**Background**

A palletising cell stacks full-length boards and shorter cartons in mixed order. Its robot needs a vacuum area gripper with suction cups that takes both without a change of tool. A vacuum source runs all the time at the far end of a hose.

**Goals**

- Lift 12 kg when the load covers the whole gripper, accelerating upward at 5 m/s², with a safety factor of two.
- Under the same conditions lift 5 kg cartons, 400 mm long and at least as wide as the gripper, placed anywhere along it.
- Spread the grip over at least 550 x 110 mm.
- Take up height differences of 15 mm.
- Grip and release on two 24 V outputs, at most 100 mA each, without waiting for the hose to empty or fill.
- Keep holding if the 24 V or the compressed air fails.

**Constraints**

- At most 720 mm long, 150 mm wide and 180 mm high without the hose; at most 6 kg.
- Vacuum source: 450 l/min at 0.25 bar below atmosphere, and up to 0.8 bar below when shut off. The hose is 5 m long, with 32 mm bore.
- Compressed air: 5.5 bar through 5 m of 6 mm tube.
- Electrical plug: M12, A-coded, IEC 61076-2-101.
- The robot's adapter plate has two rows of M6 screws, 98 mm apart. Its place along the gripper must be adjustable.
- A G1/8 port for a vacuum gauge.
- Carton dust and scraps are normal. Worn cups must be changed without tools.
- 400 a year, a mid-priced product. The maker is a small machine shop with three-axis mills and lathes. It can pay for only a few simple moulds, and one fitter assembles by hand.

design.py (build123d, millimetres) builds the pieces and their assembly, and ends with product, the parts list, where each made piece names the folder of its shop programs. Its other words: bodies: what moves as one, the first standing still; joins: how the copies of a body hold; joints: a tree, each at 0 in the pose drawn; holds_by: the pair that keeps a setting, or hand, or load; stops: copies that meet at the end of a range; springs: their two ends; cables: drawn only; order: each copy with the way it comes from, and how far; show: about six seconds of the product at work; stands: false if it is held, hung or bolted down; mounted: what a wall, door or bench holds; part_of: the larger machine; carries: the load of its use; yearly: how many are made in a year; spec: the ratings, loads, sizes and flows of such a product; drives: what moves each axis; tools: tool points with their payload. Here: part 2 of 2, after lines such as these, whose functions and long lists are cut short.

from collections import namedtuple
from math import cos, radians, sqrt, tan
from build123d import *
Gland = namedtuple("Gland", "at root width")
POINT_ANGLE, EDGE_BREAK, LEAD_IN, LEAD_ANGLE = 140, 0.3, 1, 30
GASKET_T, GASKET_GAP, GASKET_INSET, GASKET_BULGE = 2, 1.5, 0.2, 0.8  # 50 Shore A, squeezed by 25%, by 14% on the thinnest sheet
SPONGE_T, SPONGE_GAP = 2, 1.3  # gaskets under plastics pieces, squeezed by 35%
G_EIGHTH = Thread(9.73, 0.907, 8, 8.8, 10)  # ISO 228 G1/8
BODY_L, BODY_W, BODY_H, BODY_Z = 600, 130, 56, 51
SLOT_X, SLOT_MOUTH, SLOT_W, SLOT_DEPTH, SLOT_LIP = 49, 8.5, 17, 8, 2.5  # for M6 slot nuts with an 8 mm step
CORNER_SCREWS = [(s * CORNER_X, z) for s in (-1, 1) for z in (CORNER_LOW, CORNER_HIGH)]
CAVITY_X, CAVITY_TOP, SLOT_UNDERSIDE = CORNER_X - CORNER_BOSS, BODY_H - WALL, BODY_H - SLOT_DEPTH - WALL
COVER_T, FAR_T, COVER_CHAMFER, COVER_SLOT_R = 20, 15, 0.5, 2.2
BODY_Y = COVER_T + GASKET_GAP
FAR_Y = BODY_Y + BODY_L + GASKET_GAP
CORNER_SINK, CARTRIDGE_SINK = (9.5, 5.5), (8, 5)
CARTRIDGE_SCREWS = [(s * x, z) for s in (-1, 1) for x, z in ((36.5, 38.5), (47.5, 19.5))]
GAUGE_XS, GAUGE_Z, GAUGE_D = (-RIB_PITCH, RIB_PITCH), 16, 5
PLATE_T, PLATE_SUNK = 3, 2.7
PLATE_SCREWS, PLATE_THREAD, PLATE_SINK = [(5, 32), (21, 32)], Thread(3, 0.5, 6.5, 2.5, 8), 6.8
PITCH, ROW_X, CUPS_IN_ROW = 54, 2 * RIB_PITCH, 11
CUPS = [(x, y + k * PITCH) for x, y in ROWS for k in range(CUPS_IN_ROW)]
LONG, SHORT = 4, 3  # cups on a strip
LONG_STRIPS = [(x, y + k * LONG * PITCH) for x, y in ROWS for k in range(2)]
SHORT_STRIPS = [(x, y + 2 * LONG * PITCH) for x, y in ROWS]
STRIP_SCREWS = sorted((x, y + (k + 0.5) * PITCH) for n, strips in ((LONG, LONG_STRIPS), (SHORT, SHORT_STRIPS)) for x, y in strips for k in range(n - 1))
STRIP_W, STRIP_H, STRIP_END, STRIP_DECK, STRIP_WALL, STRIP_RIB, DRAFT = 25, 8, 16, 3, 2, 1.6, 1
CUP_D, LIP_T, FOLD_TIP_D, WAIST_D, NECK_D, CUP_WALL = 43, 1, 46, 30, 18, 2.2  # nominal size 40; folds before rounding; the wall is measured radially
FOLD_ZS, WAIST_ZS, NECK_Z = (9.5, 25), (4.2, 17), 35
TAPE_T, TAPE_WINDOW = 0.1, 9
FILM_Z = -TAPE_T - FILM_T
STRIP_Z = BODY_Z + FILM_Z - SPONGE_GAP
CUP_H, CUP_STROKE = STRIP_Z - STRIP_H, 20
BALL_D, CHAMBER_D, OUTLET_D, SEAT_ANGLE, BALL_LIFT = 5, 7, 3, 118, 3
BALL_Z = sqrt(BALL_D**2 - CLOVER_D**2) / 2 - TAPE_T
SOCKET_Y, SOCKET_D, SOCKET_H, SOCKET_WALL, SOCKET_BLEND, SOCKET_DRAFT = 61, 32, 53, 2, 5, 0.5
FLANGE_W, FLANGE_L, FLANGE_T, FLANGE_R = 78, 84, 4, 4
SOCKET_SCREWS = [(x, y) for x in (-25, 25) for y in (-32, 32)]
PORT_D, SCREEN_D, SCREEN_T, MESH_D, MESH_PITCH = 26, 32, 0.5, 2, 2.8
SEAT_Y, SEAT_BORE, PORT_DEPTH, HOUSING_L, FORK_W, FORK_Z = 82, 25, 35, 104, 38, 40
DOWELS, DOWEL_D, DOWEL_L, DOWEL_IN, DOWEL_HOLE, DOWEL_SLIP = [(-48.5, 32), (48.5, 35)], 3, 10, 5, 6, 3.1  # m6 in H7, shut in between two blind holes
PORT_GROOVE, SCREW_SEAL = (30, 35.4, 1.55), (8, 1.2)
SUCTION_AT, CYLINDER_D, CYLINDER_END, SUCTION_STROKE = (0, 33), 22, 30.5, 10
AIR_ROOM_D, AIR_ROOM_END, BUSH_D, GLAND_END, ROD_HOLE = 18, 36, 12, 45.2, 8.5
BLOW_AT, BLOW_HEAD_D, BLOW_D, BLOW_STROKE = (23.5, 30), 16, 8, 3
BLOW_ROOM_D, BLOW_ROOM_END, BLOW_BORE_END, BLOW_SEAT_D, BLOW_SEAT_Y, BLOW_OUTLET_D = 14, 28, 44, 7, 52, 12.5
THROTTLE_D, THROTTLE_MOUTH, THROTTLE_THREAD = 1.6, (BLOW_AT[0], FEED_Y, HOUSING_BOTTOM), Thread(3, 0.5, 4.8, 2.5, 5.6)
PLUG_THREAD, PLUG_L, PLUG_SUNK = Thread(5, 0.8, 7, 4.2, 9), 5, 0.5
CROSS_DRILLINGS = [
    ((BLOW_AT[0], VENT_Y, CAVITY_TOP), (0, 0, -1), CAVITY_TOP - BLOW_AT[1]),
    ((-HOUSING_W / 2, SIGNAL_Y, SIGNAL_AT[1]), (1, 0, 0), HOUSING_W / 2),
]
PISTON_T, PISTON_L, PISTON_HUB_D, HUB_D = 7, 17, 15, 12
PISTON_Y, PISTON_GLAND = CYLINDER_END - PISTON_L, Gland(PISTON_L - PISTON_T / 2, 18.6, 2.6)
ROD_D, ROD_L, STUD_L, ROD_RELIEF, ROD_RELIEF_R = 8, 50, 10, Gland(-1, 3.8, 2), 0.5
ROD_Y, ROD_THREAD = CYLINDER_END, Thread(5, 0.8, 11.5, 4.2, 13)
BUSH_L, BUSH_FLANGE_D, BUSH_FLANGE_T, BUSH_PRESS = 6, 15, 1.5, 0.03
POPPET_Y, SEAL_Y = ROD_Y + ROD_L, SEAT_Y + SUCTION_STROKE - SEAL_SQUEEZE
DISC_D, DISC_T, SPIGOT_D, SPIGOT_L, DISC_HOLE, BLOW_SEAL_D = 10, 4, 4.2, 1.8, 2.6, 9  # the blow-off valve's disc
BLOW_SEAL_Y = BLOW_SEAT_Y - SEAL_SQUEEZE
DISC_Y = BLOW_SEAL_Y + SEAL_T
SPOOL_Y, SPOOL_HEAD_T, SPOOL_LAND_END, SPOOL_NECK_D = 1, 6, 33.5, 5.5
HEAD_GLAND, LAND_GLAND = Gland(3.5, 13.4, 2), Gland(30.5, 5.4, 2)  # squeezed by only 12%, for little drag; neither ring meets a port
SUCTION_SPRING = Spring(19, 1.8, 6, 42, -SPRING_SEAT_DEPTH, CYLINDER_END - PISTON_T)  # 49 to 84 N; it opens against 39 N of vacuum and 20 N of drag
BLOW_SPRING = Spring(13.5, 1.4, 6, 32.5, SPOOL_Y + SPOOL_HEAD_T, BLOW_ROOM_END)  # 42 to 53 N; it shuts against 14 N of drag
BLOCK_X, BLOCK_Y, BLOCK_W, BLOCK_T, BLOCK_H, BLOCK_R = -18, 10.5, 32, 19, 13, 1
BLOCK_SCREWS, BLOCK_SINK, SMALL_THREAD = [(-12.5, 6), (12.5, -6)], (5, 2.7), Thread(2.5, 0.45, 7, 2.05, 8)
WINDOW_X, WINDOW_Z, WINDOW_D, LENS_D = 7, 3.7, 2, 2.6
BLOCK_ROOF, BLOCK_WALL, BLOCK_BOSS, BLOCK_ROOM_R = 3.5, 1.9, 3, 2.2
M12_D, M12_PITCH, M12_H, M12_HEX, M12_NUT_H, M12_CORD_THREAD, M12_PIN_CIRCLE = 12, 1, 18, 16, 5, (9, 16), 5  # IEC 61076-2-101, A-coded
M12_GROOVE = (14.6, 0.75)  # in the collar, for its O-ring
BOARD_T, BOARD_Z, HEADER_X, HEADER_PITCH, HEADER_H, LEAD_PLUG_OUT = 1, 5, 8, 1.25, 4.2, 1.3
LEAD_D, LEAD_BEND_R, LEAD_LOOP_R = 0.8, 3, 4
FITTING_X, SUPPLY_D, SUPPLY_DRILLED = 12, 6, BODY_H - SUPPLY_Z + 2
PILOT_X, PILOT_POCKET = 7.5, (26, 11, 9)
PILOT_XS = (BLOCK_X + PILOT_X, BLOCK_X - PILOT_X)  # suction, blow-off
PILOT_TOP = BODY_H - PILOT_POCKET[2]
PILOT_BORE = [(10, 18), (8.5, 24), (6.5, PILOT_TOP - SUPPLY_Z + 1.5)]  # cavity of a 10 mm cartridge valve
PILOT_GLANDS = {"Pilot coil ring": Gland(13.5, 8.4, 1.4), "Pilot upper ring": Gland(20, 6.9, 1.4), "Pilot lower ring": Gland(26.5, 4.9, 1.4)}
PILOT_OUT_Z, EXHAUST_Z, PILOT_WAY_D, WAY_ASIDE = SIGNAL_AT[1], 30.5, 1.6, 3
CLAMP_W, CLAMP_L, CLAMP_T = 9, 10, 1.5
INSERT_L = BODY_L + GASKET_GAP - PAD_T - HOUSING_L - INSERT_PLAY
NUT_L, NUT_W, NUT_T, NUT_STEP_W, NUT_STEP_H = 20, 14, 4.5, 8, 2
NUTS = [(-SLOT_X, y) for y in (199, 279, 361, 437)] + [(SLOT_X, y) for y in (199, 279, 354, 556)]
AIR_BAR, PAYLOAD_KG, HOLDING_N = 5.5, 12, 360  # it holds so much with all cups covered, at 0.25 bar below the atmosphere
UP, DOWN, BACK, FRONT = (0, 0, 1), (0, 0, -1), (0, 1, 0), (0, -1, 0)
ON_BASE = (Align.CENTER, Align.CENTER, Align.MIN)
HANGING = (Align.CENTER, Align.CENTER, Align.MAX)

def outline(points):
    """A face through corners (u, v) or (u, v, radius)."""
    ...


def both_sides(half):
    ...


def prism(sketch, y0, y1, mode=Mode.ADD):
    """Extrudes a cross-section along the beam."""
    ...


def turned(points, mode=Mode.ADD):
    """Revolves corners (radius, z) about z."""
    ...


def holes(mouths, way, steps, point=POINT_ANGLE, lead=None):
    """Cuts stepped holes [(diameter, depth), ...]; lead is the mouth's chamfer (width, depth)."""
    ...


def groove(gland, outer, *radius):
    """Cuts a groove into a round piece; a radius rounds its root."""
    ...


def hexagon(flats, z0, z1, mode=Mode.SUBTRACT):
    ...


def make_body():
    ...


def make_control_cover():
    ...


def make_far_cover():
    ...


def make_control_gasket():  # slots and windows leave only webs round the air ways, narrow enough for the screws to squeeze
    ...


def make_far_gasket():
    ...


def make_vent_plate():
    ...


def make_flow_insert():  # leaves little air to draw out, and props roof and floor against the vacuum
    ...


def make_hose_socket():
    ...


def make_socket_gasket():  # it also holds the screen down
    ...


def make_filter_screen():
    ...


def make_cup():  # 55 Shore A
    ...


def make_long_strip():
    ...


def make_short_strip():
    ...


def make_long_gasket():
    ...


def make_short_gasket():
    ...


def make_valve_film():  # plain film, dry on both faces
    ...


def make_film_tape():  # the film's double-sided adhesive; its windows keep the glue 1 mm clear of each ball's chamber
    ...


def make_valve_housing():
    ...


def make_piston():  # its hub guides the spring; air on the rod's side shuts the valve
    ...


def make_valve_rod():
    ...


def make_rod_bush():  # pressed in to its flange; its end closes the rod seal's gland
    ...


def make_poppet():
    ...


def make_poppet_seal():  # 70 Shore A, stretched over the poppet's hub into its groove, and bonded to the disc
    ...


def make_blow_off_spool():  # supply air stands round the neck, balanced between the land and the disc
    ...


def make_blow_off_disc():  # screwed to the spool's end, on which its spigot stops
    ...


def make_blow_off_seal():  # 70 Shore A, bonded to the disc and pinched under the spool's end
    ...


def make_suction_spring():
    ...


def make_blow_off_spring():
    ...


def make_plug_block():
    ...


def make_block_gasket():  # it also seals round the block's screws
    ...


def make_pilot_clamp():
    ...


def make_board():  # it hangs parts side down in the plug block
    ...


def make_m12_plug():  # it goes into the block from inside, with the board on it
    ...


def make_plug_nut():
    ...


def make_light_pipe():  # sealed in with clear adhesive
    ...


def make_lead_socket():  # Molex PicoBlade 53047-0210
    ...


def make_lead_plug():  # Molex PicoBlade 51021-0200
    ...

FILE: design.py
def make_pilot_valve():  # z runs from the coil's top to the inlet at the nose
    (coil, coil_end), (step, _), (stem, _) = [((d - 0.1) / 2, depth) for d, depth in PILOT_BORE]
    with BuildPart() as pilot:
        turned([(0, 0), (coil, 0), (coil, coil_end), (step, coil_end), (step, 21.5), (stem, 21.5), (stem, 28.5), (stem - 0.4, 29), (0, 29)])
        for gland in PILOT_GLANDS.values():
            groove(gland, 2 * coil)
        groove(Gland(PILOT_TOP - EXHAUST_Z, 8, PILOT_WAY_D), 2 * coil)  # exhaust port
        holes([(0, 0, 29)], DOWN, [(1, 4)])
        with Locations([(HEADER_X - PILOT_X, s * HEADER_PITCH / 2) for s in (-1, 1)]):  # terminals
            Cylinder(0.45, 0.5, align=HANGING)
    return pilot.part


def make_air_fitting():
    r = G_EIGHTH.d / 2
    with BuildPart() as fitting:
        turned([(2, -5.5), (r - 0.5, -5.5), (r, -5), (r, 0), (5.75, 0), (5.75, 10.5), (6.25, 11), (6.25, 15), (5.5, 16),
                (4, 16), (4, 13), (4.4, 13), (4.4, 11), (3, 11), (3, 2), (2, 2)])
        hexagon(4.2, -5.5, 2)
    return fitting.part


def make_release_ring():
    with BuildPart() as ring:
        turned([(3.1, 11), (4, 11), (4.4, 13), (4, 13), (4, 17.2), (5.75, 17.2), (5.75, 19, 0.6), (3.1, 19)])
    return ring.part


def make_port_plug():
    with BuildPart() as plug:
        Cylinder(G_EIGHTH.d / 2, 6, align=HANGING)
        chamfer(plug.edges().filter_by(GeomType.CIRCLE), 0.4)
        hexagon(5, -4, 0)
    return plug.part


def make_slot_nut():  # its sprung ball presses it up under the slot's lips, so it stays where it is pushed
    room = SLOT_DEPTH - SLOT_LIP
    with BuildPart() as nut:
        half = [(NUT_W / 2, -NUT_T, 1), (NUT_W / 2, 0, 1), (NUT_STEP_W / 2, 0), (NUT_STEP_W / 2, NUT_STEP_H, 0.4)]
        prism(outline(both_sides(half)), -NUT_L / 2, NUT_L / 2)
        Hole(3)
        with Locations((0, 6.5, 2 - room)):
            Sphere(2)
    return nut.part


def shank(d, length):
    """Corners of a screw's shank from its tip up."""
    return [(0, -length), (0.38 * d, -length), (d / 2, 0.12 * d - length)]


def make_cap_screw(d, length):  # ISO 4762
    head, key = {2.5: (4.5, 2), 4: (7, 3), 5: (8.5, 4)}[d]
    with BuildPart() as screw:
        turned(shank(d, length) + [(d / 2, 0), (head / 2, 0), (head / 2, 0.9 * d), (0.45 * head, d), (0, d)])
        hexagon(key, 0.45 * d, d)
    return screw.part


def make_button_screw(d, length):  # ISO 7380
    head, high, key = {2.5: (4.7, 1.4, 1.5), 4: (7.6, 2.2, 2.5)}[d]
    with BuildPart() as screw:
        turned(shank(d, length) + [(d / 2, 0), (head / 2, 0), (head / 2, 0.15 * high), (0.45 * head, 0.4 * high), (0.2 * head, high), (0, high)])
        hexagon(key, 0.4 * high, high)
    return screw.part


def make_countersunk_screw(d, length):  # ISO 10642
    with BuildPart() as screw:
        turned(shank(d, length) + [(d / 2, -0.62 * d), (1.12 * d, 0), (0, 0)])
        hexagon(2, -1.3, 0)
    return screw.part


def make_set_screw(d, length):  # ISO 4026
    with BuildPart() as screw:
        turned(shank(d, length) + [(d / 2, 0), (0, 0)])
        hexagon(d / 2, -2, 0)
    return screw.part


def make_dowel():
    with BuildPart() as dowel:
        Cylinder(DOWEL_D / 2, DOWEL_L, align=ON_BASE)
        chamfer(dowel.edges().filter_by(GeomType.CIRCLE), EDGE_BREAK)
    return dowel.part


def make_o_ring(bore, cord):
    with BuildPart() as ring:
        Torus((bore + cord) / 2, cord / 2)
    return ring.part


def make_check_ball():
    with BuildPart() as ball:
        Sphere(BALL_D / 2)
    return ball.part


O_RINGS = {"Piston ring": (18, 2), "Rod ring": (7.6, 2.4), "Port ring": (30, 2), "Screw ring": (5, 1.5), "Spool head ring": (13, 1.5),
           "Spool land ring": (5.3, 1.5), "Pilot coil ring": (8.2, 1), "Pilot upper ring": (6.8, 1), "Pilot lower ring": (4.8, 1), "Plug ring": (12, 1)}

# ================================================================ Assembly
TO_BACK, TO_FRONT, FLIPPED = (-90, 0, 0), (90, 0, 0), (0, 180, 0)  # where a piece's own z points
SQUEEZE, SPONGE_SQUEEZE = (GASKET_T - GASKET_GAP) / 2, (SPONGE_T - SPONGE_GAP) / 2


def on_cover(x, y, z, turn=(0, 0, 0)):
    return Location((x, y, BODY_Z + z), turn)


def on_body(x, y, z, turn=(0, 0, 0)):
    return on_cover(x, BODY_Y + y, z, turn)


def on_block(x, y, z, turn=(0, 0, 0)):
    return on_cover(BLOCK_X + x, BLOCK_Y + y, BODY_H + z, turn)


def on_valve(axis, y):
    return on_body(axis[0], y, axis[1], TO_BACK)


if __name__ == "__main__":
    ring = {name: make_o_ring(*size) for name, size in O_RINGS.items()}
    cup, ball, slot_nut, dowel, port_plug = make_cup(), make_check_ball(), make_slot_nut(), make_dowel(), make_port_plug()
    long_strip, short_strip, long_gasket, short_gasket = make_long_strip(), make_short_strip(), make_long_gasket(), make_short_gasket()
    pilot, lead_socket, lead_plug, light_pipe = make_pilot_valve(), make_lead_socket(), make_lead_plug(), make_light_pipe()
    cover_screw, far_screw, cartridge_screw = make_cap_screw(5, 25), make_cap_screw(5, 20), make_cap_screw(4, 25)
    socket_screw, block_screw, strip_screw = make_cap_screw(4, 14), make_cap_screw(2.5, 16), make_button_screw(4, 10)
    plate_screw, drilling_plug = make_countersunk_screw(3, 8), make_set_screw(PLUG_THREAD.d, PLUG_L)
    assembly = Compound(children=[
        on_body(0, 0, 0) * make_body(),  # Body-1
        on_body(0, HOUSING_L, 0) * make_flow_insert(),  # Flow insert-1
        *[on_body(x, y, BODY_H - SLOT_LIP) * slot_nut for x, y in NUTS],  # Slot nut
        *[on_body(x, y, BALL_Z) * ball for x, y in CUPS],  # Check ball
        on_body(0, 0, -TAPE_T) * make_film_tape(),  # Film tape-1
        on_body(0, 0, FILM_Z) * make_valve_film(),  # Valve film-1
        *[Location((x, BODY_Y + y, STRIP_Z - SPONGE_SQUEEZE)) * long_gasket for x, y in LONG_STRIPS],  # Long gasket
        *[Location((x, BODY_Y + y, STRIP_Z - SPONGE_SQUEEZE)) * short_gasket for x, y in SHORT_STRIPS],  # Short gasket
        *[Location((x, BODY_Y + y, STRIP_Z)) * long_strip for x, y in LONG_STRIPS],  # Long strip
        *[Location((x, BODY_Y + y, STRIP_Z)) * short_strip for x, y in SHORT_STRIPS],  # Short strip
        *[Location((x, BODY_Y + y, STRIP_Z - STRIP_DECK), FLIPPED) * strip_screw for x, y in STRIP_SCREWS],  # Strip screw
        *[Location((x, BODY_Y + y, 0)) * cup for x, y in CUPS],  # Cup
        on_cover(0, FAR_Y + SQUEEZE, 0, TO_FRONT) * make_far_gasket(),  # Far gasket-1
        on_cover(0, FAR_Y, 0) * make_far_cover(),  # Far cover-1
        *[on_cover(x, FAR_Y + FAR_T - CORNER_SINK[1], z, TO_BACK) * far_screw for x, z in CORNER_SCREWS],  # Far screw
        *[on_cover(x, FAR_Y + FAR_T / 2, BODY_H) * port_plug for x in GAUGE_XS],  # Port plug
        on_body(0, 0, 0) * make_valve_housing(),  # Valve housing-1
        *[on_body(0, 0, 0) * Plane(mouth, z_dir=-Vector(way)).offset(-PLUG_SUNK).location * drilling_plug for mouth, way, _ in CROSS_DRILLINGS],  # Drilling plug
        on_body(*THROTTLE_MOUTH, FLIPPED) * make_set_screw(THROTTLE_THREAD.d, 3),  # Throttle plug-1
        *[on_body(x, DOWEL_IN, z, TO_FRONT) * dowel for x, z in DOWELS],  # Dowel
        on_body(0, SOCKET_Y, CAVITY_TOP - PORT_GROOVE[2] / 2) * ring["Port ring"],  # Port ring-1
        *[on_body(x, SOCKET_Y + y, CAVITY_TOP - SCREW_SEAL[1] / 2) * ring["Screw ring"] for x, y in SOCKET_SCREWS],  # Screw ring
        on_valve(SUCTION_AT, (AIR_ROOM_END + BUSH_L + GLAND_END) / 2) * ring["Rod ring"],  # Rod ring-1
        on_valve(SUCTION_AT, AIR_ROOM_END) * make_rod_bush(),  # Rod bush-1
        on_valve(SUCTION_AT, SUCTION_SPRING.start) * make_suction_spring(),  # Suction spring-1
        on_valve(SUCTION_AT, PISTON_Y) * make_piston(),  # Piston-1
        on_valve(SUCTION_AT, PISTON_Y + PISTON_GLAND.at) * ring["Piston ring"],  # Piston ring-1
        on_valve(SUCTION_AT, ROD_Y) * make_valve_rod(),  # Valve rod-1
        on_valve(SUCTION_AT, POPPET_Y) * make_poppet(),  # Poppet-1
        on_valve(SUCTION_AT, SEAL_Y) * make_poppet_seal(),  # Poppet seal-1
        on_valve(BLOW_AT, BLOW_SPRING.start) * make_blow_off_spring(),  # Blow off spring-1
        on_valve(BLOW_AT, SPOOL_Y) * make_blow_off_spool(),  # Blow off spool-1
        on_valve(BLOW_AT, SPOOL_Y + HEAD_GLAND.at) * ring["Spool head ring"],  # Spool head ring-1
        on_valve(BLOW_AT, SPOOL_Y + LAND_GLAND.at) * ring["Spool land ring"],  # Spool land ring-1
        on_valve(BLOW_AT, BLOW_SEAL_Y) * make_blow_off_seal(),  # Blow off seal-1
        on_valve(BLOW_AT, DISC_Y) * make_blow_off_disc(),  # Blow off disc-1
        on_valve(BLOW_AT, DISC_Y + DISC_T) * make_cap_screw(2.5, 12),  # Disc screw-1
        on_body(0, SQUEEZE, 0, TO_FRONT) * make_control_gasket(),  # Control gasket-1
        on_cover(0, 0, 0) * make_control_cover(),  # Control cover-1
        *[on_cover(x, CARTRIDGE_SINK[1], z, TO_FRONT) * cartridge_screw for x, z in CARTRIDGE_SCREWS],  # Cartridge screw
        *[on_cover(x, CORNER_SINK[1], z, TO_FRONT) * cover_screw for x, z in CORNER_SCREWS],  # Cover screw
        on_cover(0, PLATE_SUNK, 0, TO_FRONT) * make_vent_plate(),  # Vent plate-1
        *[on_cover(x, PLATE_SUNK - PLATE_T, z, TO_FRONT) * plate_screw for x, z in PLATE_SCREWS],  # Plate screw
        on_cover(FITTING_X, BLOCK_Y, BODY_H) * make_air_fitting(),  # Air fitting-1
        on_cover(FITTING_X, BLOCK_Y, BODY_H) * make_release_ring(),  # Release ring-1
        *[on_cover(x, BLOCK_Y, PILOT_TOP, turn) * pilot for x, turn in zip(PILOT_XS, ((180, 0, 0), FLIPPED))],  # Pilot valve
        *[on_cover(x, BLOCK_Y, PILOT_TOP - PILOT_GLANDS["Pilot coil ring"].at) * ring["Pilot coil ring"] for x in PILOT_XS],  # Pilot coil ring
        *[on_cover(x, BLOCK_Y, PILOT_TOP - PILOT_GLANDS["Pilot upper ring"].at) * ring["Pilot upper ring"] for x in PILOT_XS],  # Pilot upper ring
        *[on_cover(x, BLOCK_Y, PILOT_TOP - PILOT_GLANDS["Pilot lower ring"].at) * ring["Pilot lower ring"] for x in PILOT_XS],  # Pilot lower ring
        on_cover(BLOCK_X, BLOCK_Y, PILOT_TOP) * make_pilot_clamp(),  # Pilot clamp-1
        on_cover(BLOCK_X, BLOCK_Y, PILOT_TOP + CLAMP_T) * make_button_screw(2.5, 6),  # Clamp screw-1
        on_block(0, 0, 0) * make_plug_block(),  # Plug block-1
        on_block(0, 0, -SPONGE_SQUEEZE) * make_block_gasket(),  # Block gasket-1
        *[on_block(s * WINDOW_X, -BLOCK_T / 2, WINDOW_Z, TO_FRONT) * light_pipe for s in (1, -1)],  # Light pipe
        on_block(0, 0, BLOCK_H - BLOCK_ROOF - M12_GROOVE[1] / 2) * ring["Plug ring"],  # Plug ring-1
        on_block(0, 0, BLOCK_H) * make_m12_plug(),  # M12 plug-1
        on_block(0, 0, BLOCK_H) * make_plug_nut(),  # Plug nut-1
        on_block(0, 0, BOARD_Z + BOARD_T, FLIPPED) * make_board(),  # Board-1
        *[on_block(s * HEADER_X, 0, BOARD_Z, FLIPPED) * lead_socket for s in (1, -1)],  # Lead socket
        *[on_block(s * HEADER_X, 0, BOARD_Z - HEADER_H, FLIPPED) * lead_plug for s in (1, -1)],  # Lead plug
        *[on_block(x, y, BLOCK_H - BLOCK_SINK[1]) * block_screw for x, y in BLOCK_SCREWS],  # Block screw
        on_body(0, SOCKET_Y, BODY_H - SCREEN_T) * make_filter_screen(),  # Filter screen-1
        on_body(0, SOCKET_Y, BODY_H - SPONGE_SQUEEZE) * make_socket_gasket(),  # Socket gasket-1
        on_body(0, SOCKET_Y, BODY_H) * make_hose_socket(),  # Hose socket-1
        *[on_body(x, SOCKET_Y + y, BODY_H + FLANGE_T) * socket_screw for x, y in SOCKET_SCREWS],  # Socket screw
    ])


# ================================================================ Product
def copies(name, count):
    return [f"{name}-{k + 1}" for k in range(count)]


def made(name, material, finish, **more):
    return {name: {"folder": name.lower().replace(" ", "_"), "material": material, "finish": finish, **more}}


def thread_on_z(male, size, start, end):
    return {"male": male, "d": size[0], "pitch": size[1], "from": [0, 0, start], "to": [0, 0, end]}


def put(names, way, travel):
    return {"put": [names] if isinstance(names, str) else names, "from": way, "travel": travel}


def spot(place):
    return list(place.position)


def strip_of(cup_number):
    row, k = divmod(cup_number, CUPS_IN_ROW)
    return f"Long strip-{2 * row + k // LONG + 1}" if k < 2 * LONG else f"Short strip-{row + 1}"


def pilot_lead(side, pole, colour):
    """One lead of a pilot. It winds once round the pocket, which leaves slack to lift the block and unplug it."""
    y, r = side * pole * HEADER_PITCH / 2, LEAD_LOOP_R - side * pole * HEADER_PITCH / 2
    terminal, plug = 0.5 - PILOT_POCKET[2], BOARD_Z - HEADER_H - LEAD_PLUG_OUT
    low, middle, high = terminal + LEAD_BEND_R, (terminal + plug) / 2, plug - LEAD_BEND_R
    out, turn, home = (-side, 0, 0), (0, -side, 0), (side, 0, 0)
    way = [(HEADER_X, -y, terminal, UP), (0, r, low, out), (-PILOT_X, r, middle, out), (-PILOT_X - r, 0, middle, turn),
           (-PILOT_X, -r, middle, home), (0, -r, high, home), (HEADER_X, y, plug, UP)]
    return {"d": LEAD_D, "finish": f"{colour} plastic",
            "through": [["frame", spot(on_block(side * u, side * v, z)), heading] for u, v, z, heading in way]}


def air_drive(joint, piston, speed, bore, rod=0):
    """A single-acting cylinder. Its force is less a fifth for the seals' drag; the return spring takes its share of this."""
    force = round(0.8 * AIR_BAR / 10 * 0.785 * (bore**2 - rod**2))
    return {"joint": joint, "by": ["Valve housing-1", piston], "rated": force, "peak": force, "speed": speed}


BLUE, ALUMINIUM, RUBBER, BLUE_RUBBER = "#27377f anodised", "aluminium", "black rubber", "#27377f rubber"
SPONGE = "foam"  # soft closed-cell EPDM
FITTING = "push-in fitting G1/8 with sealant for 6 mm tube, 10 bar"
# Screws, plug nut and the rod's studs get medium thread locker, which also seals the drilling plugs.
# O-rings, their bores and the valve rod get a film of pneumatic grease that suits NBR; flat gaskets, bonded seals and check balls stay dry.
# The covers' M5 screws are tightened to 4 N m, M4 to 2 N m on metal and 0.5 N m on plastics, M3 and M2.5 to 0.4 N m.
# Piston and poppet go onto the rod with 1.2 N m only, which loads its necks to 150 MPa.
SCREWS = {"Cover screw": "ISO4762 M5x25", "Far screw": "ISO4762 M5x20", "Cartridge screw": "ISO4762 M4x25", "Socket screw": "ISO4762 M4x14",
          "Block screw": "ISO4762 M2.5x16", "Strip screw": "ISO7380 M4x10", "Clamp screw": "ISO7380 M2.5x6", "Plate screw": "ISO10642 M3x8",
          "Drilling plug": "ISO4026 M5x5", "Throttle plug": "ISO4026 M3x3", "Disc screw": "ISO4762 M2.5x12"}
BALLS = [f"check ball {k + 1}" for k in range(len(CUPS))]
OPEN, SHUT = 0, SUCTION_STROKE  # the suction valve rests open
CARTON_L = 400
ZONES = ["middle cups" if abs(y - BODY_L / 2) < (CARTON_L - CUP_D) / 2 else "end cups" for _, y in CUPS]
CUP_ZONES = sorted(set(ZONES))
UNCOVERED = [ball_name for ball_name, zone in zip(BALLS, ZONES) if zone == "end cups"]

product = {
    "name": "Vacuum area gripper 640 with bellows cups",
    "yearly": 400,
    "pieces": {
        **made("Body", "aluminium 6063-T6", ALUMINIUM),
        **made("Control cover", "aluminium 6061-T6", BLUE),
        **made("Far cover", "aluminium 6061-T6", BLUE),
        **made("Control gasket", "rubber NBR", BLUE_RUBBER),
        **made("Far gasket", "rubber NBR", BLUE_RUBBER),
        **made("Vent plate", "aluminium 5052-H32", ALUMINIUM),
        **made("Flow insert", "foam", "dark grey plastic"),  # rigid closed-cell PVC, 150 kg/m3
        **made("Hose socket", "PA6-GF30", "white plastic"),
        **made("Socket gasket", SPONGE, RUBBER),
        **made("Filter screen", "stainless steel 304", "stainless steel"),
        **made("Cup", "silicone", "#12b877 plastic"),
        **made("Long strip", "PA6-GF30", "light grey plastic"),
        **made("Short strip", "PA6-GF30", "light grey plastic"),
        **made("Long gasket", SPONGE, RUBBER),
        **made("Short gasket", SPONGE, RUBBER),
        **made("Valve film", "PET", "white plastic"),
        **made("Film tape", "PET", "white plastic"),
        **made("Valve housing", "aluminium 6061-T6", ALUMINIUM),
        **made("Piston", "brass C360", "brass", threads=[thread_on_z(False, ROD_THREAD, PISTON_L, PISTON_L - ROD_THREAD.depth)]),
        **made("Valve rod", "stainless steel 303", "stainless steel",
               threads=[thread_on_z(True, ROD_THREAD, -ROD_RELIEF.width, -STUD_L), thread_on_z(True, ROD_THREAD, ROD_L + ROD_RELIEF.width, ROD_L + STUD_L)]),
        **made("Rod bush", "brass C360", "brass"),
        **made("Poppet", "aluminium 6061-T6", ALUMINIUM, threads=[thread_on_z(False, ROD_THREAD, 0, ROD_THREAD.depth)]),
        **made("Poppet seal", "rubber NBR", RUBBER),
        **made("Blow off spool", "brass C360", "brass"),
        **made("Blow off disc", "brass C360", "brass"),
        **made("Blow off seal", "rubber NBR", RUBBER),
        **made("Suction spring", "spring steel", "spring steel"),
        **made("Blow off spring", "spring steel", "spring steel"),
        **made("Plug block", "aluminium 6061-T6", ALUMINIUM),
        **made("Block gasket", SPONGE, RUBBER),
        **made("Pilot clamp", "stainless steel 304", "stainless steel"),
        **made("Board", "FR4", "green plastic"),
        "M12 plug": {"bought": "M12 A-coded 4-pole panel connector, rear mounting, solder pins, 24 V 4 A", "material": "brass", "finish": "chrome",
                     "inside": "black plastic", "grams": 11,
                     "threads": [thread_on_z(True, (M12_D, M12_PITCH), -M12_PITCH, M12_NUT_H)]},  # a second thread above takes the robot's cord
        "Plug nut": {"bought": "connector's panel nut M12x1", "material": "brass", "finish": "chrome", "grams": 4,
                     "threads": [thread_on_z(False, (M12_D, M12_PITCH), 0, M12_NUT_H)]},
        "Lead socket": {"bought": "Molex PicoBlade 53047-0210 header, 1 A", "material": "PA6", "finish": "white plastic", "grams": 0.1},
        "Lead plug": {"bought": "Molex PicoBlade 51021-0200 crimp housing, 1 A", "material": "PA6", "finish": "white plastic", "grams": 0.1},
        "Light pipe": {"bought": "panel light pipe 2 x 3 with head", "material": "PC", "finish": "clear", "grams": 0.02},
        "Pilot valve": {"bought": "10 mm cartridge solenoid valve 3/2 NC, ported exhaust, 24 V 1 W, 7 bar, 25 l/min", "material": "stainless steel 430",
                        "finish": "stainless steel", "grams": 10},
        "Air fitting": {"bought": FITTING, "material": "brass", "finish": "chrome", "grams": 11, "threads": [thread_on_z(True, G_EIGHTH, 0, -5.5)]},
        "Release ring": {"bought": FITTING, "material": "acetal (POM)", "finish": "white plastic", "grams": 0.4},
        "Port plug": {"bought": "hexagon socket blanking plug G1/8 with sealant", "material": "brass", "finish": "zinc steel", "grams": 3,
                      "threads": [thread_on_z(True, G_EIGHTH, 0, -6)]},
        "Slot nut": {"bought": "T-slot nut M6, slot 8, with spring ball", "material": "mild steel S235", "finish": "zinc steel", "grams": 11,
                     "threads": [thread_on_z(False, (6, 1), NUT_STEP_H, -NUT_T)]},
        "Check ball": {"bought": f"BALL {BALL_D}", "material": "stainless steel 304", "finish": "stainless steel"},
        **{name: {"bought": size, "finish": "stainless steel"} for name, size in SCREWS.items()},
        "Dowel": {"bought": f"ISO2338 {DOWEL_D}x{DOWEL_L}"},
        **{name: {"bought": f"ORING {bore}x{cord}", "material": "rubber NBR"} for name, (bore, cord) in O_RINGS.items()},
    },
    "bodies": {
        "frame": ["Body-1"],
        **{zone: [f"Cup-{k + 1}" for k in range(len(CUPS)) if ZONES[k] == zone] for zone in CUP_ZONES},
        "poppet": ["Valve rod-1", "Piston-1", "Piston ring-1", "Poppet-1", "Poppet seal-1"],
        "spool": ["Blow off spool-1", "Spool head ring-1", "Spool land ring-1", "Blow off seal-1", "Blow off disc-1", "Disc screw-1"],
        **{name: [f"Check ball-{k + 1}"] for k, name in enumerate(BALLS)},
    },
    "joins": [
        ["Film tape-1", "Body-1", "glue"],
        ["Valve film-1", "Film tape-1", "glue"],
        ["Rod bush-1", "Valve housing-1", "press"],
        ["Throttle plug-1", "Valve housing-1", "glue"],  # set flush in thread locker
        ["Blow off seal-1", "Blow off disc-1", "glue"],
        *[[name, "Plug block-1", "glue"] for name in copies("Light pipe", 2)],
        ["Poppet seal-1", "Poppet-1", "glue"],
        ["Board-1", "M12 plug-1", "solder"],
        *[[name, "Board-1", "solder"] for name in copies("Lead socket", 2)],
        *[[f"Lead plug-{k}", f"Lead socket-{k}", "press"] for k in (1, 2)],  # the connector's friction lock, undone by hand
        *[[f"Cup-{k + 1}", strip_of(k), "snap"] for k in range(len(CUPS))],
    ],
    "joints": [
        *[{"name": zone, "type": "slide", "on": "frame", "moves": zone, "at": spot(on_body(*CUPS[ZONES.index(zone)], CUP_H - BODY_Z)),
           "axis": UP, "range": [0, CUP_STROKE], "holds_by": "load"} for zone in CUP_ZONES],
        {"name": "suction", "type": "slide", "on": "frame", "moves": "poppet", "at": spot(on_valve(SUCTION_AT, AIR_ROOM_END)),
         "axis": FRONT, "range": [OPEN, SHUT]},
        {"name": "blow-off", "type": "slide", "on": "frame", "moves": "spool", "at": spot(on_valve(BLOW_AT, BLOW_ROOM_END)),
         "axis": BACK, "range": [0, BLOW_STROKE]},
        *[{"name": name, "type": "slide", "on": "frame", "moves": name, "at": spot(on_body(x, y, BALL_Z)), "axis": UP,
           "range": [0, BALL_LIFT], "holds_by": "load"} for name, (x, y) in zip(BALLS, CUPS)],
    ],
    "stops": [
        {"joint": "suction", "at": OPEN, "between": ["Piston-1", "Valve housing-1"]},
        {"joint": "suction", "at": SHUT, "between": ["Poppet seal-1", "Valve housing-1"]},
        {"joint": "blow-off", "at": 0, "between": ["Blow off seal-1", "Valve housing-1"]},
        {"joint": "blow-off", "at": BLOW_STROKE, "between": ["Blow off spool-1", "Valve housing-1"]},
        *[{"joint": name, "at": at, "between": [f"Check ball-{k + 1}", seat]}
          for k, name in enumerate(BALLS) for at, seat in ((0, "Valve film-1"), (BALL_LIFT, "Body-1"))],
    ],
    "springs": [
        *[{"copy": copy, "from": [front, spot(on_valve(axis, spring.start))], "to": [back, spot(on_valve(axis, spring.end))]}
          for copy, front, back, axis, spring in (("Suction spring-1", "frame", "poppet", SUCTION_AT, SUCTION_SPRING),
                                                  ("Blow off spring-1", "spool", "frame", BLOW_AT, BLOW_SPRING))],
        # Each bellows is its own return spring
        *[{"copy": f"Cup-{k + 1}", "from": [ZONES[k], [x, BODY_Y + y, 0]], "to": ["frame", [x, BODY_Y + y, CUP_H]]} for k, (x, y) in enumerate(CUPS)],
    ],
    "drives": [air_drive("suction", "Piston-1", 200, CYLINDER_D, ROD_D), air_drive("blow-off", "Blow off spool-1", 300, BLOW_HEAD_D)],
    "tools": [{"on": "Cup-17", "at": [0, BODY_Y + BODY_L / 2, 0], "payload_kg": PAYLOAD_KG}],  # the load hangs on all the cups
    # Supply: two short-circuit-proof 24 V DC outputs of the robot's controller, 45 mA each, through the M12 plug; pin 3 is their common 0 V.
    # Suction off: pin 2 -> board (freewheel diode, LED) -> Lead socket-1 -> red and black leads -> Pilot valve-1, 1 W.
    # Blow-off: pin 4 -> board (freewheel diode, LED) -> Lead socket-2 -> red and black leads -> Pilot valve-2, 1 W.
    # Leads (AWG 28) and their plugs bear 1 A. There is no sensor, and the stop circuit is the cell's.
    # Without 24 V or without compressed air, suction springs open and blow-off springs shut, so the load stays on.
    "cables": [pilot_lead(side, pole, colour) for side in (1, -1) for pole, colour in ((1, "red"), (-1, "black"))],
    "order": [
        {"put": ["Body-1"]},  # it lies upside down until the film is on
        put(copies("Check ball", len(CUPS)), DOWN, 15),
        {"group": "taped film", "steps": [{"put": ["Valve film-1"]}, put("Film tape-1", UP, 15)]},  # laminated on pins through the screw holes
        put("@taped film", DOWN, 15),
        put(copies("Long gasket", len(LONG_STRIPS)) + copies("Short gasket", len(SHORT_STRIPS)), DOWN, 15),
        put(copies("Long strip", len(LONG_STRIPS)) + copies("Short strip", len(SHORT_STRIPS)), DOWN, 20),
        put(copies("Strip screw", len(STRIP_SCREWS)), DOWN, 25),
        put("Flow insert-1", BACK, INSERT_L + 10),
        put(copies("Slot nut", len(NUTS)), BACK, 430),
        {"group": "far end", "steps": [{"put": ["Far cover-1"]}, put("Far gasket-1", FRONT, 15), put(copies("Port plug", 2), UP, 15)]},
        put("@far end", BACK, 30),
        put(copies("Far screw", 4), BACK, 35),

        {"group": "cartridge", "steps": [
            {"put": ["Valve housing-1"]},
            put("Drilling plug-1", UP, 15),
            put("Drilling plug-2", [-1, 0, 0], 30),
            put("Throttle plug-1", DOWN, 15),
            put(copies("Dowel", 2), FRONT, 15),
            put("Rod ring-1", FRONT, 55),
            put("Rod bush-1", FRONT, 55),
            put("Blow off spring-1", FRONT, 45),
            {"group": "plunger", "steps": [{"put": ["Piston-1"]}, put("Piston ring-1", BACK, 15), put("Valve rod-1", BACK, 20)]},
            put("@plunger", FRONT, 100),
            {"group": "disc", "steps": [{"put": ["Poppet-1"]}, put("Poppet seal-1", FRONT, 20)]},
            put("@disc", BACK, 40),
            {"group": "ringed spool", "steps": [{"put": ["Blow off spool-1"]}, put("Spool head ring-1", FRONT, 15),
                                                put("Spool land ring-1", BACK, 30)]},
            put("@ringed spool", FRONT, 60),
            {"group": "faced disc", "steps": [{"put": ["Blow off disc-1"]}, put("Blow off seal-1", FRONT, 10)]},
            put("@faced disc", BACK, 60),
            put("Disc screw-1", BACK, 65),
            put("Suction spring-1", FRONT, 45),
            {"group": "lined cover", "steps": [{"put": ["Control cover-1"]}, put("Control gasket-1", BACK, 15)]},
            put("@lined cover", FRONT, 25),  # pushed onto the dowels against the suction spring
            put(copies("Cartridge screw", 4), FRONT, 40),
            put("Vent plate-1", FRONT, 15),
            put(copies("Plate screw", 2), FRONT, 15),
            *[step for k in (1, 2) for step in (
                {"group": f"pilot {k}", "steps": [{"put": [f"Pilot valve-{k}"]}, put([f"{name}-{k}" for name in PILOT_GLANDS], DOWN, 20)]},
                put(f"@pilot {k}", UP, 45))],
            put("Pilot clamp-1", UP, 20),
            put("Clamp screw-1", UP, 25),
            {"group": "plug unit", "steps": [
                {"put": ["Plug block-1"]},
                {"group": "fitted board", "steps": [{"put": ["Board-1"]}, put(copies("Lead socket", 2), DOWN, 10), put("M12 plug-1", UP, 10),
                                                    put("Plug ring-1", UP, 30)]},
                put("@fitted board", DOWN, 40),
                put("Plug nut-1", UP, 25),
                put(copies("Light pipe", 2), FRONT, 10),
                put("Block gasket-1", DOWN, 10),
                put(copies("Lead plug", 2), DOWN, 10)]},  # they hang on the pilots' leads, so the block is held above the pocket for this
            put("@plug unit", UP, 20),
            put(copies("Block screw", 2), UP, 40),
            put(["Air fitting-1", "Release ring-1"], UP, 20),
            put(["Port ring-1", *copies("Screw ring", 4)], UP, 10)]},
        # It goes in low, so that its O-rings clear the roof's edge, and is lifted at the end
        {"put": ["@cartridge"], "path": [[0, 0, -LEAD_IN], [0, -HOUSING_L - 10, 0]]},
        put(copies("Cover screw", 4), FRONT, 40),  # tightened only after the socket screws have drawn the cartridge up
        put("Filter screen-1", UP, 15),
        put("Socket gasket-1", UP, 15),
        put("Hose socket-1", UP, 20),
        put(copies("Socket screw", 4), UP, 25),
        put(copies("Cup", len(CUPS)), DOWN, 20),  # with their stems wetted
    ],
    "show": [
        {"move": {"suction": SHUT}, "seconds": 0.4},
        {"move": dict.fromkeys(CUP_ZONES, CUP_STROKE / 2), "seconds": 0.6},
        {"move": {"suction": OPEN, **dict.fromkeys(CUP_ZONES, CUP_STROKE)}, "seconds": 1},
        {"move": {"suction": SHUT}, "light": True, "seconds": 0.5},
        {"move": {"blow-off": BLOW_STROKE, **dict.fromkeys(CUP_ZONES, 0)}, "seconds": 0.7},
        {"move": {"blow-off": 0, "middle cups": CUP_STROKE / 2}, "seconds": 0.6},
        {"move": {"suction": OPEN, "middle cups": CUP_STROKE, **dict.fromkeys(UNCOVERED, BALL_LIFT)}, "seconds": 1},
        {"move": {"suction": SHUT}, "seconds": 0.5},
        {"move": {"blow-off": BLOW_STROKE, "middle cups": 0, **dict.fromkeys(UNCOVERED, 0)}, "seconds": 0.7},
        {"move": {"blow-off": 0}, "seconds": 0.4},
    ],
    "carries": [{"on": copies("Cup", len(CUPS)), "newtons": HOLDING_N}],
    "stands": False,
    # The robot's adapter plate lies on the roof and is screwed to four of the nuts; the spare ones stay put by their sprung balls
    "mounted": ["Body-1", *copies("Slot nut", len(NUTS))],
    "part_of": "palletising robot",
    "spec": {
        "size": [BODY_W, 640, None],  # the nominal length
        "grams": 4400,
        "mates": [["Control cover-1", "G1/8"], ["Far cover-1", "G1/8"]],
        "volts": 24,
        "watts": 2,
        # Suction, whose 0.8 bar lie below the atmosphere and not above it
        "flows": [
            {"of": "air", "bar": 0.8, "in": [CUPS[0][0], BODY_Y + CUPS[0][1], NECK_Z], "out": spot(on_body(0, SOCKET_Y, BODY_H + SOCKET_H - 3)),
             "open": {"suction": OPEN}, "shut": {"suction": SHUT}},
            # Blow-off
            {"of": "air", "bar": AIR_BAR, "in": spot(on_cover(FITTING_X, BLOCK_Y, BODY_H + 8)), "out": spot(on_valve(BLOW_AT, SEAT_Y - 3)),
             "open": {"blow-off": BLOW_STROKE}, "shut": {"blow-off": 0}},
        ],
    },
}
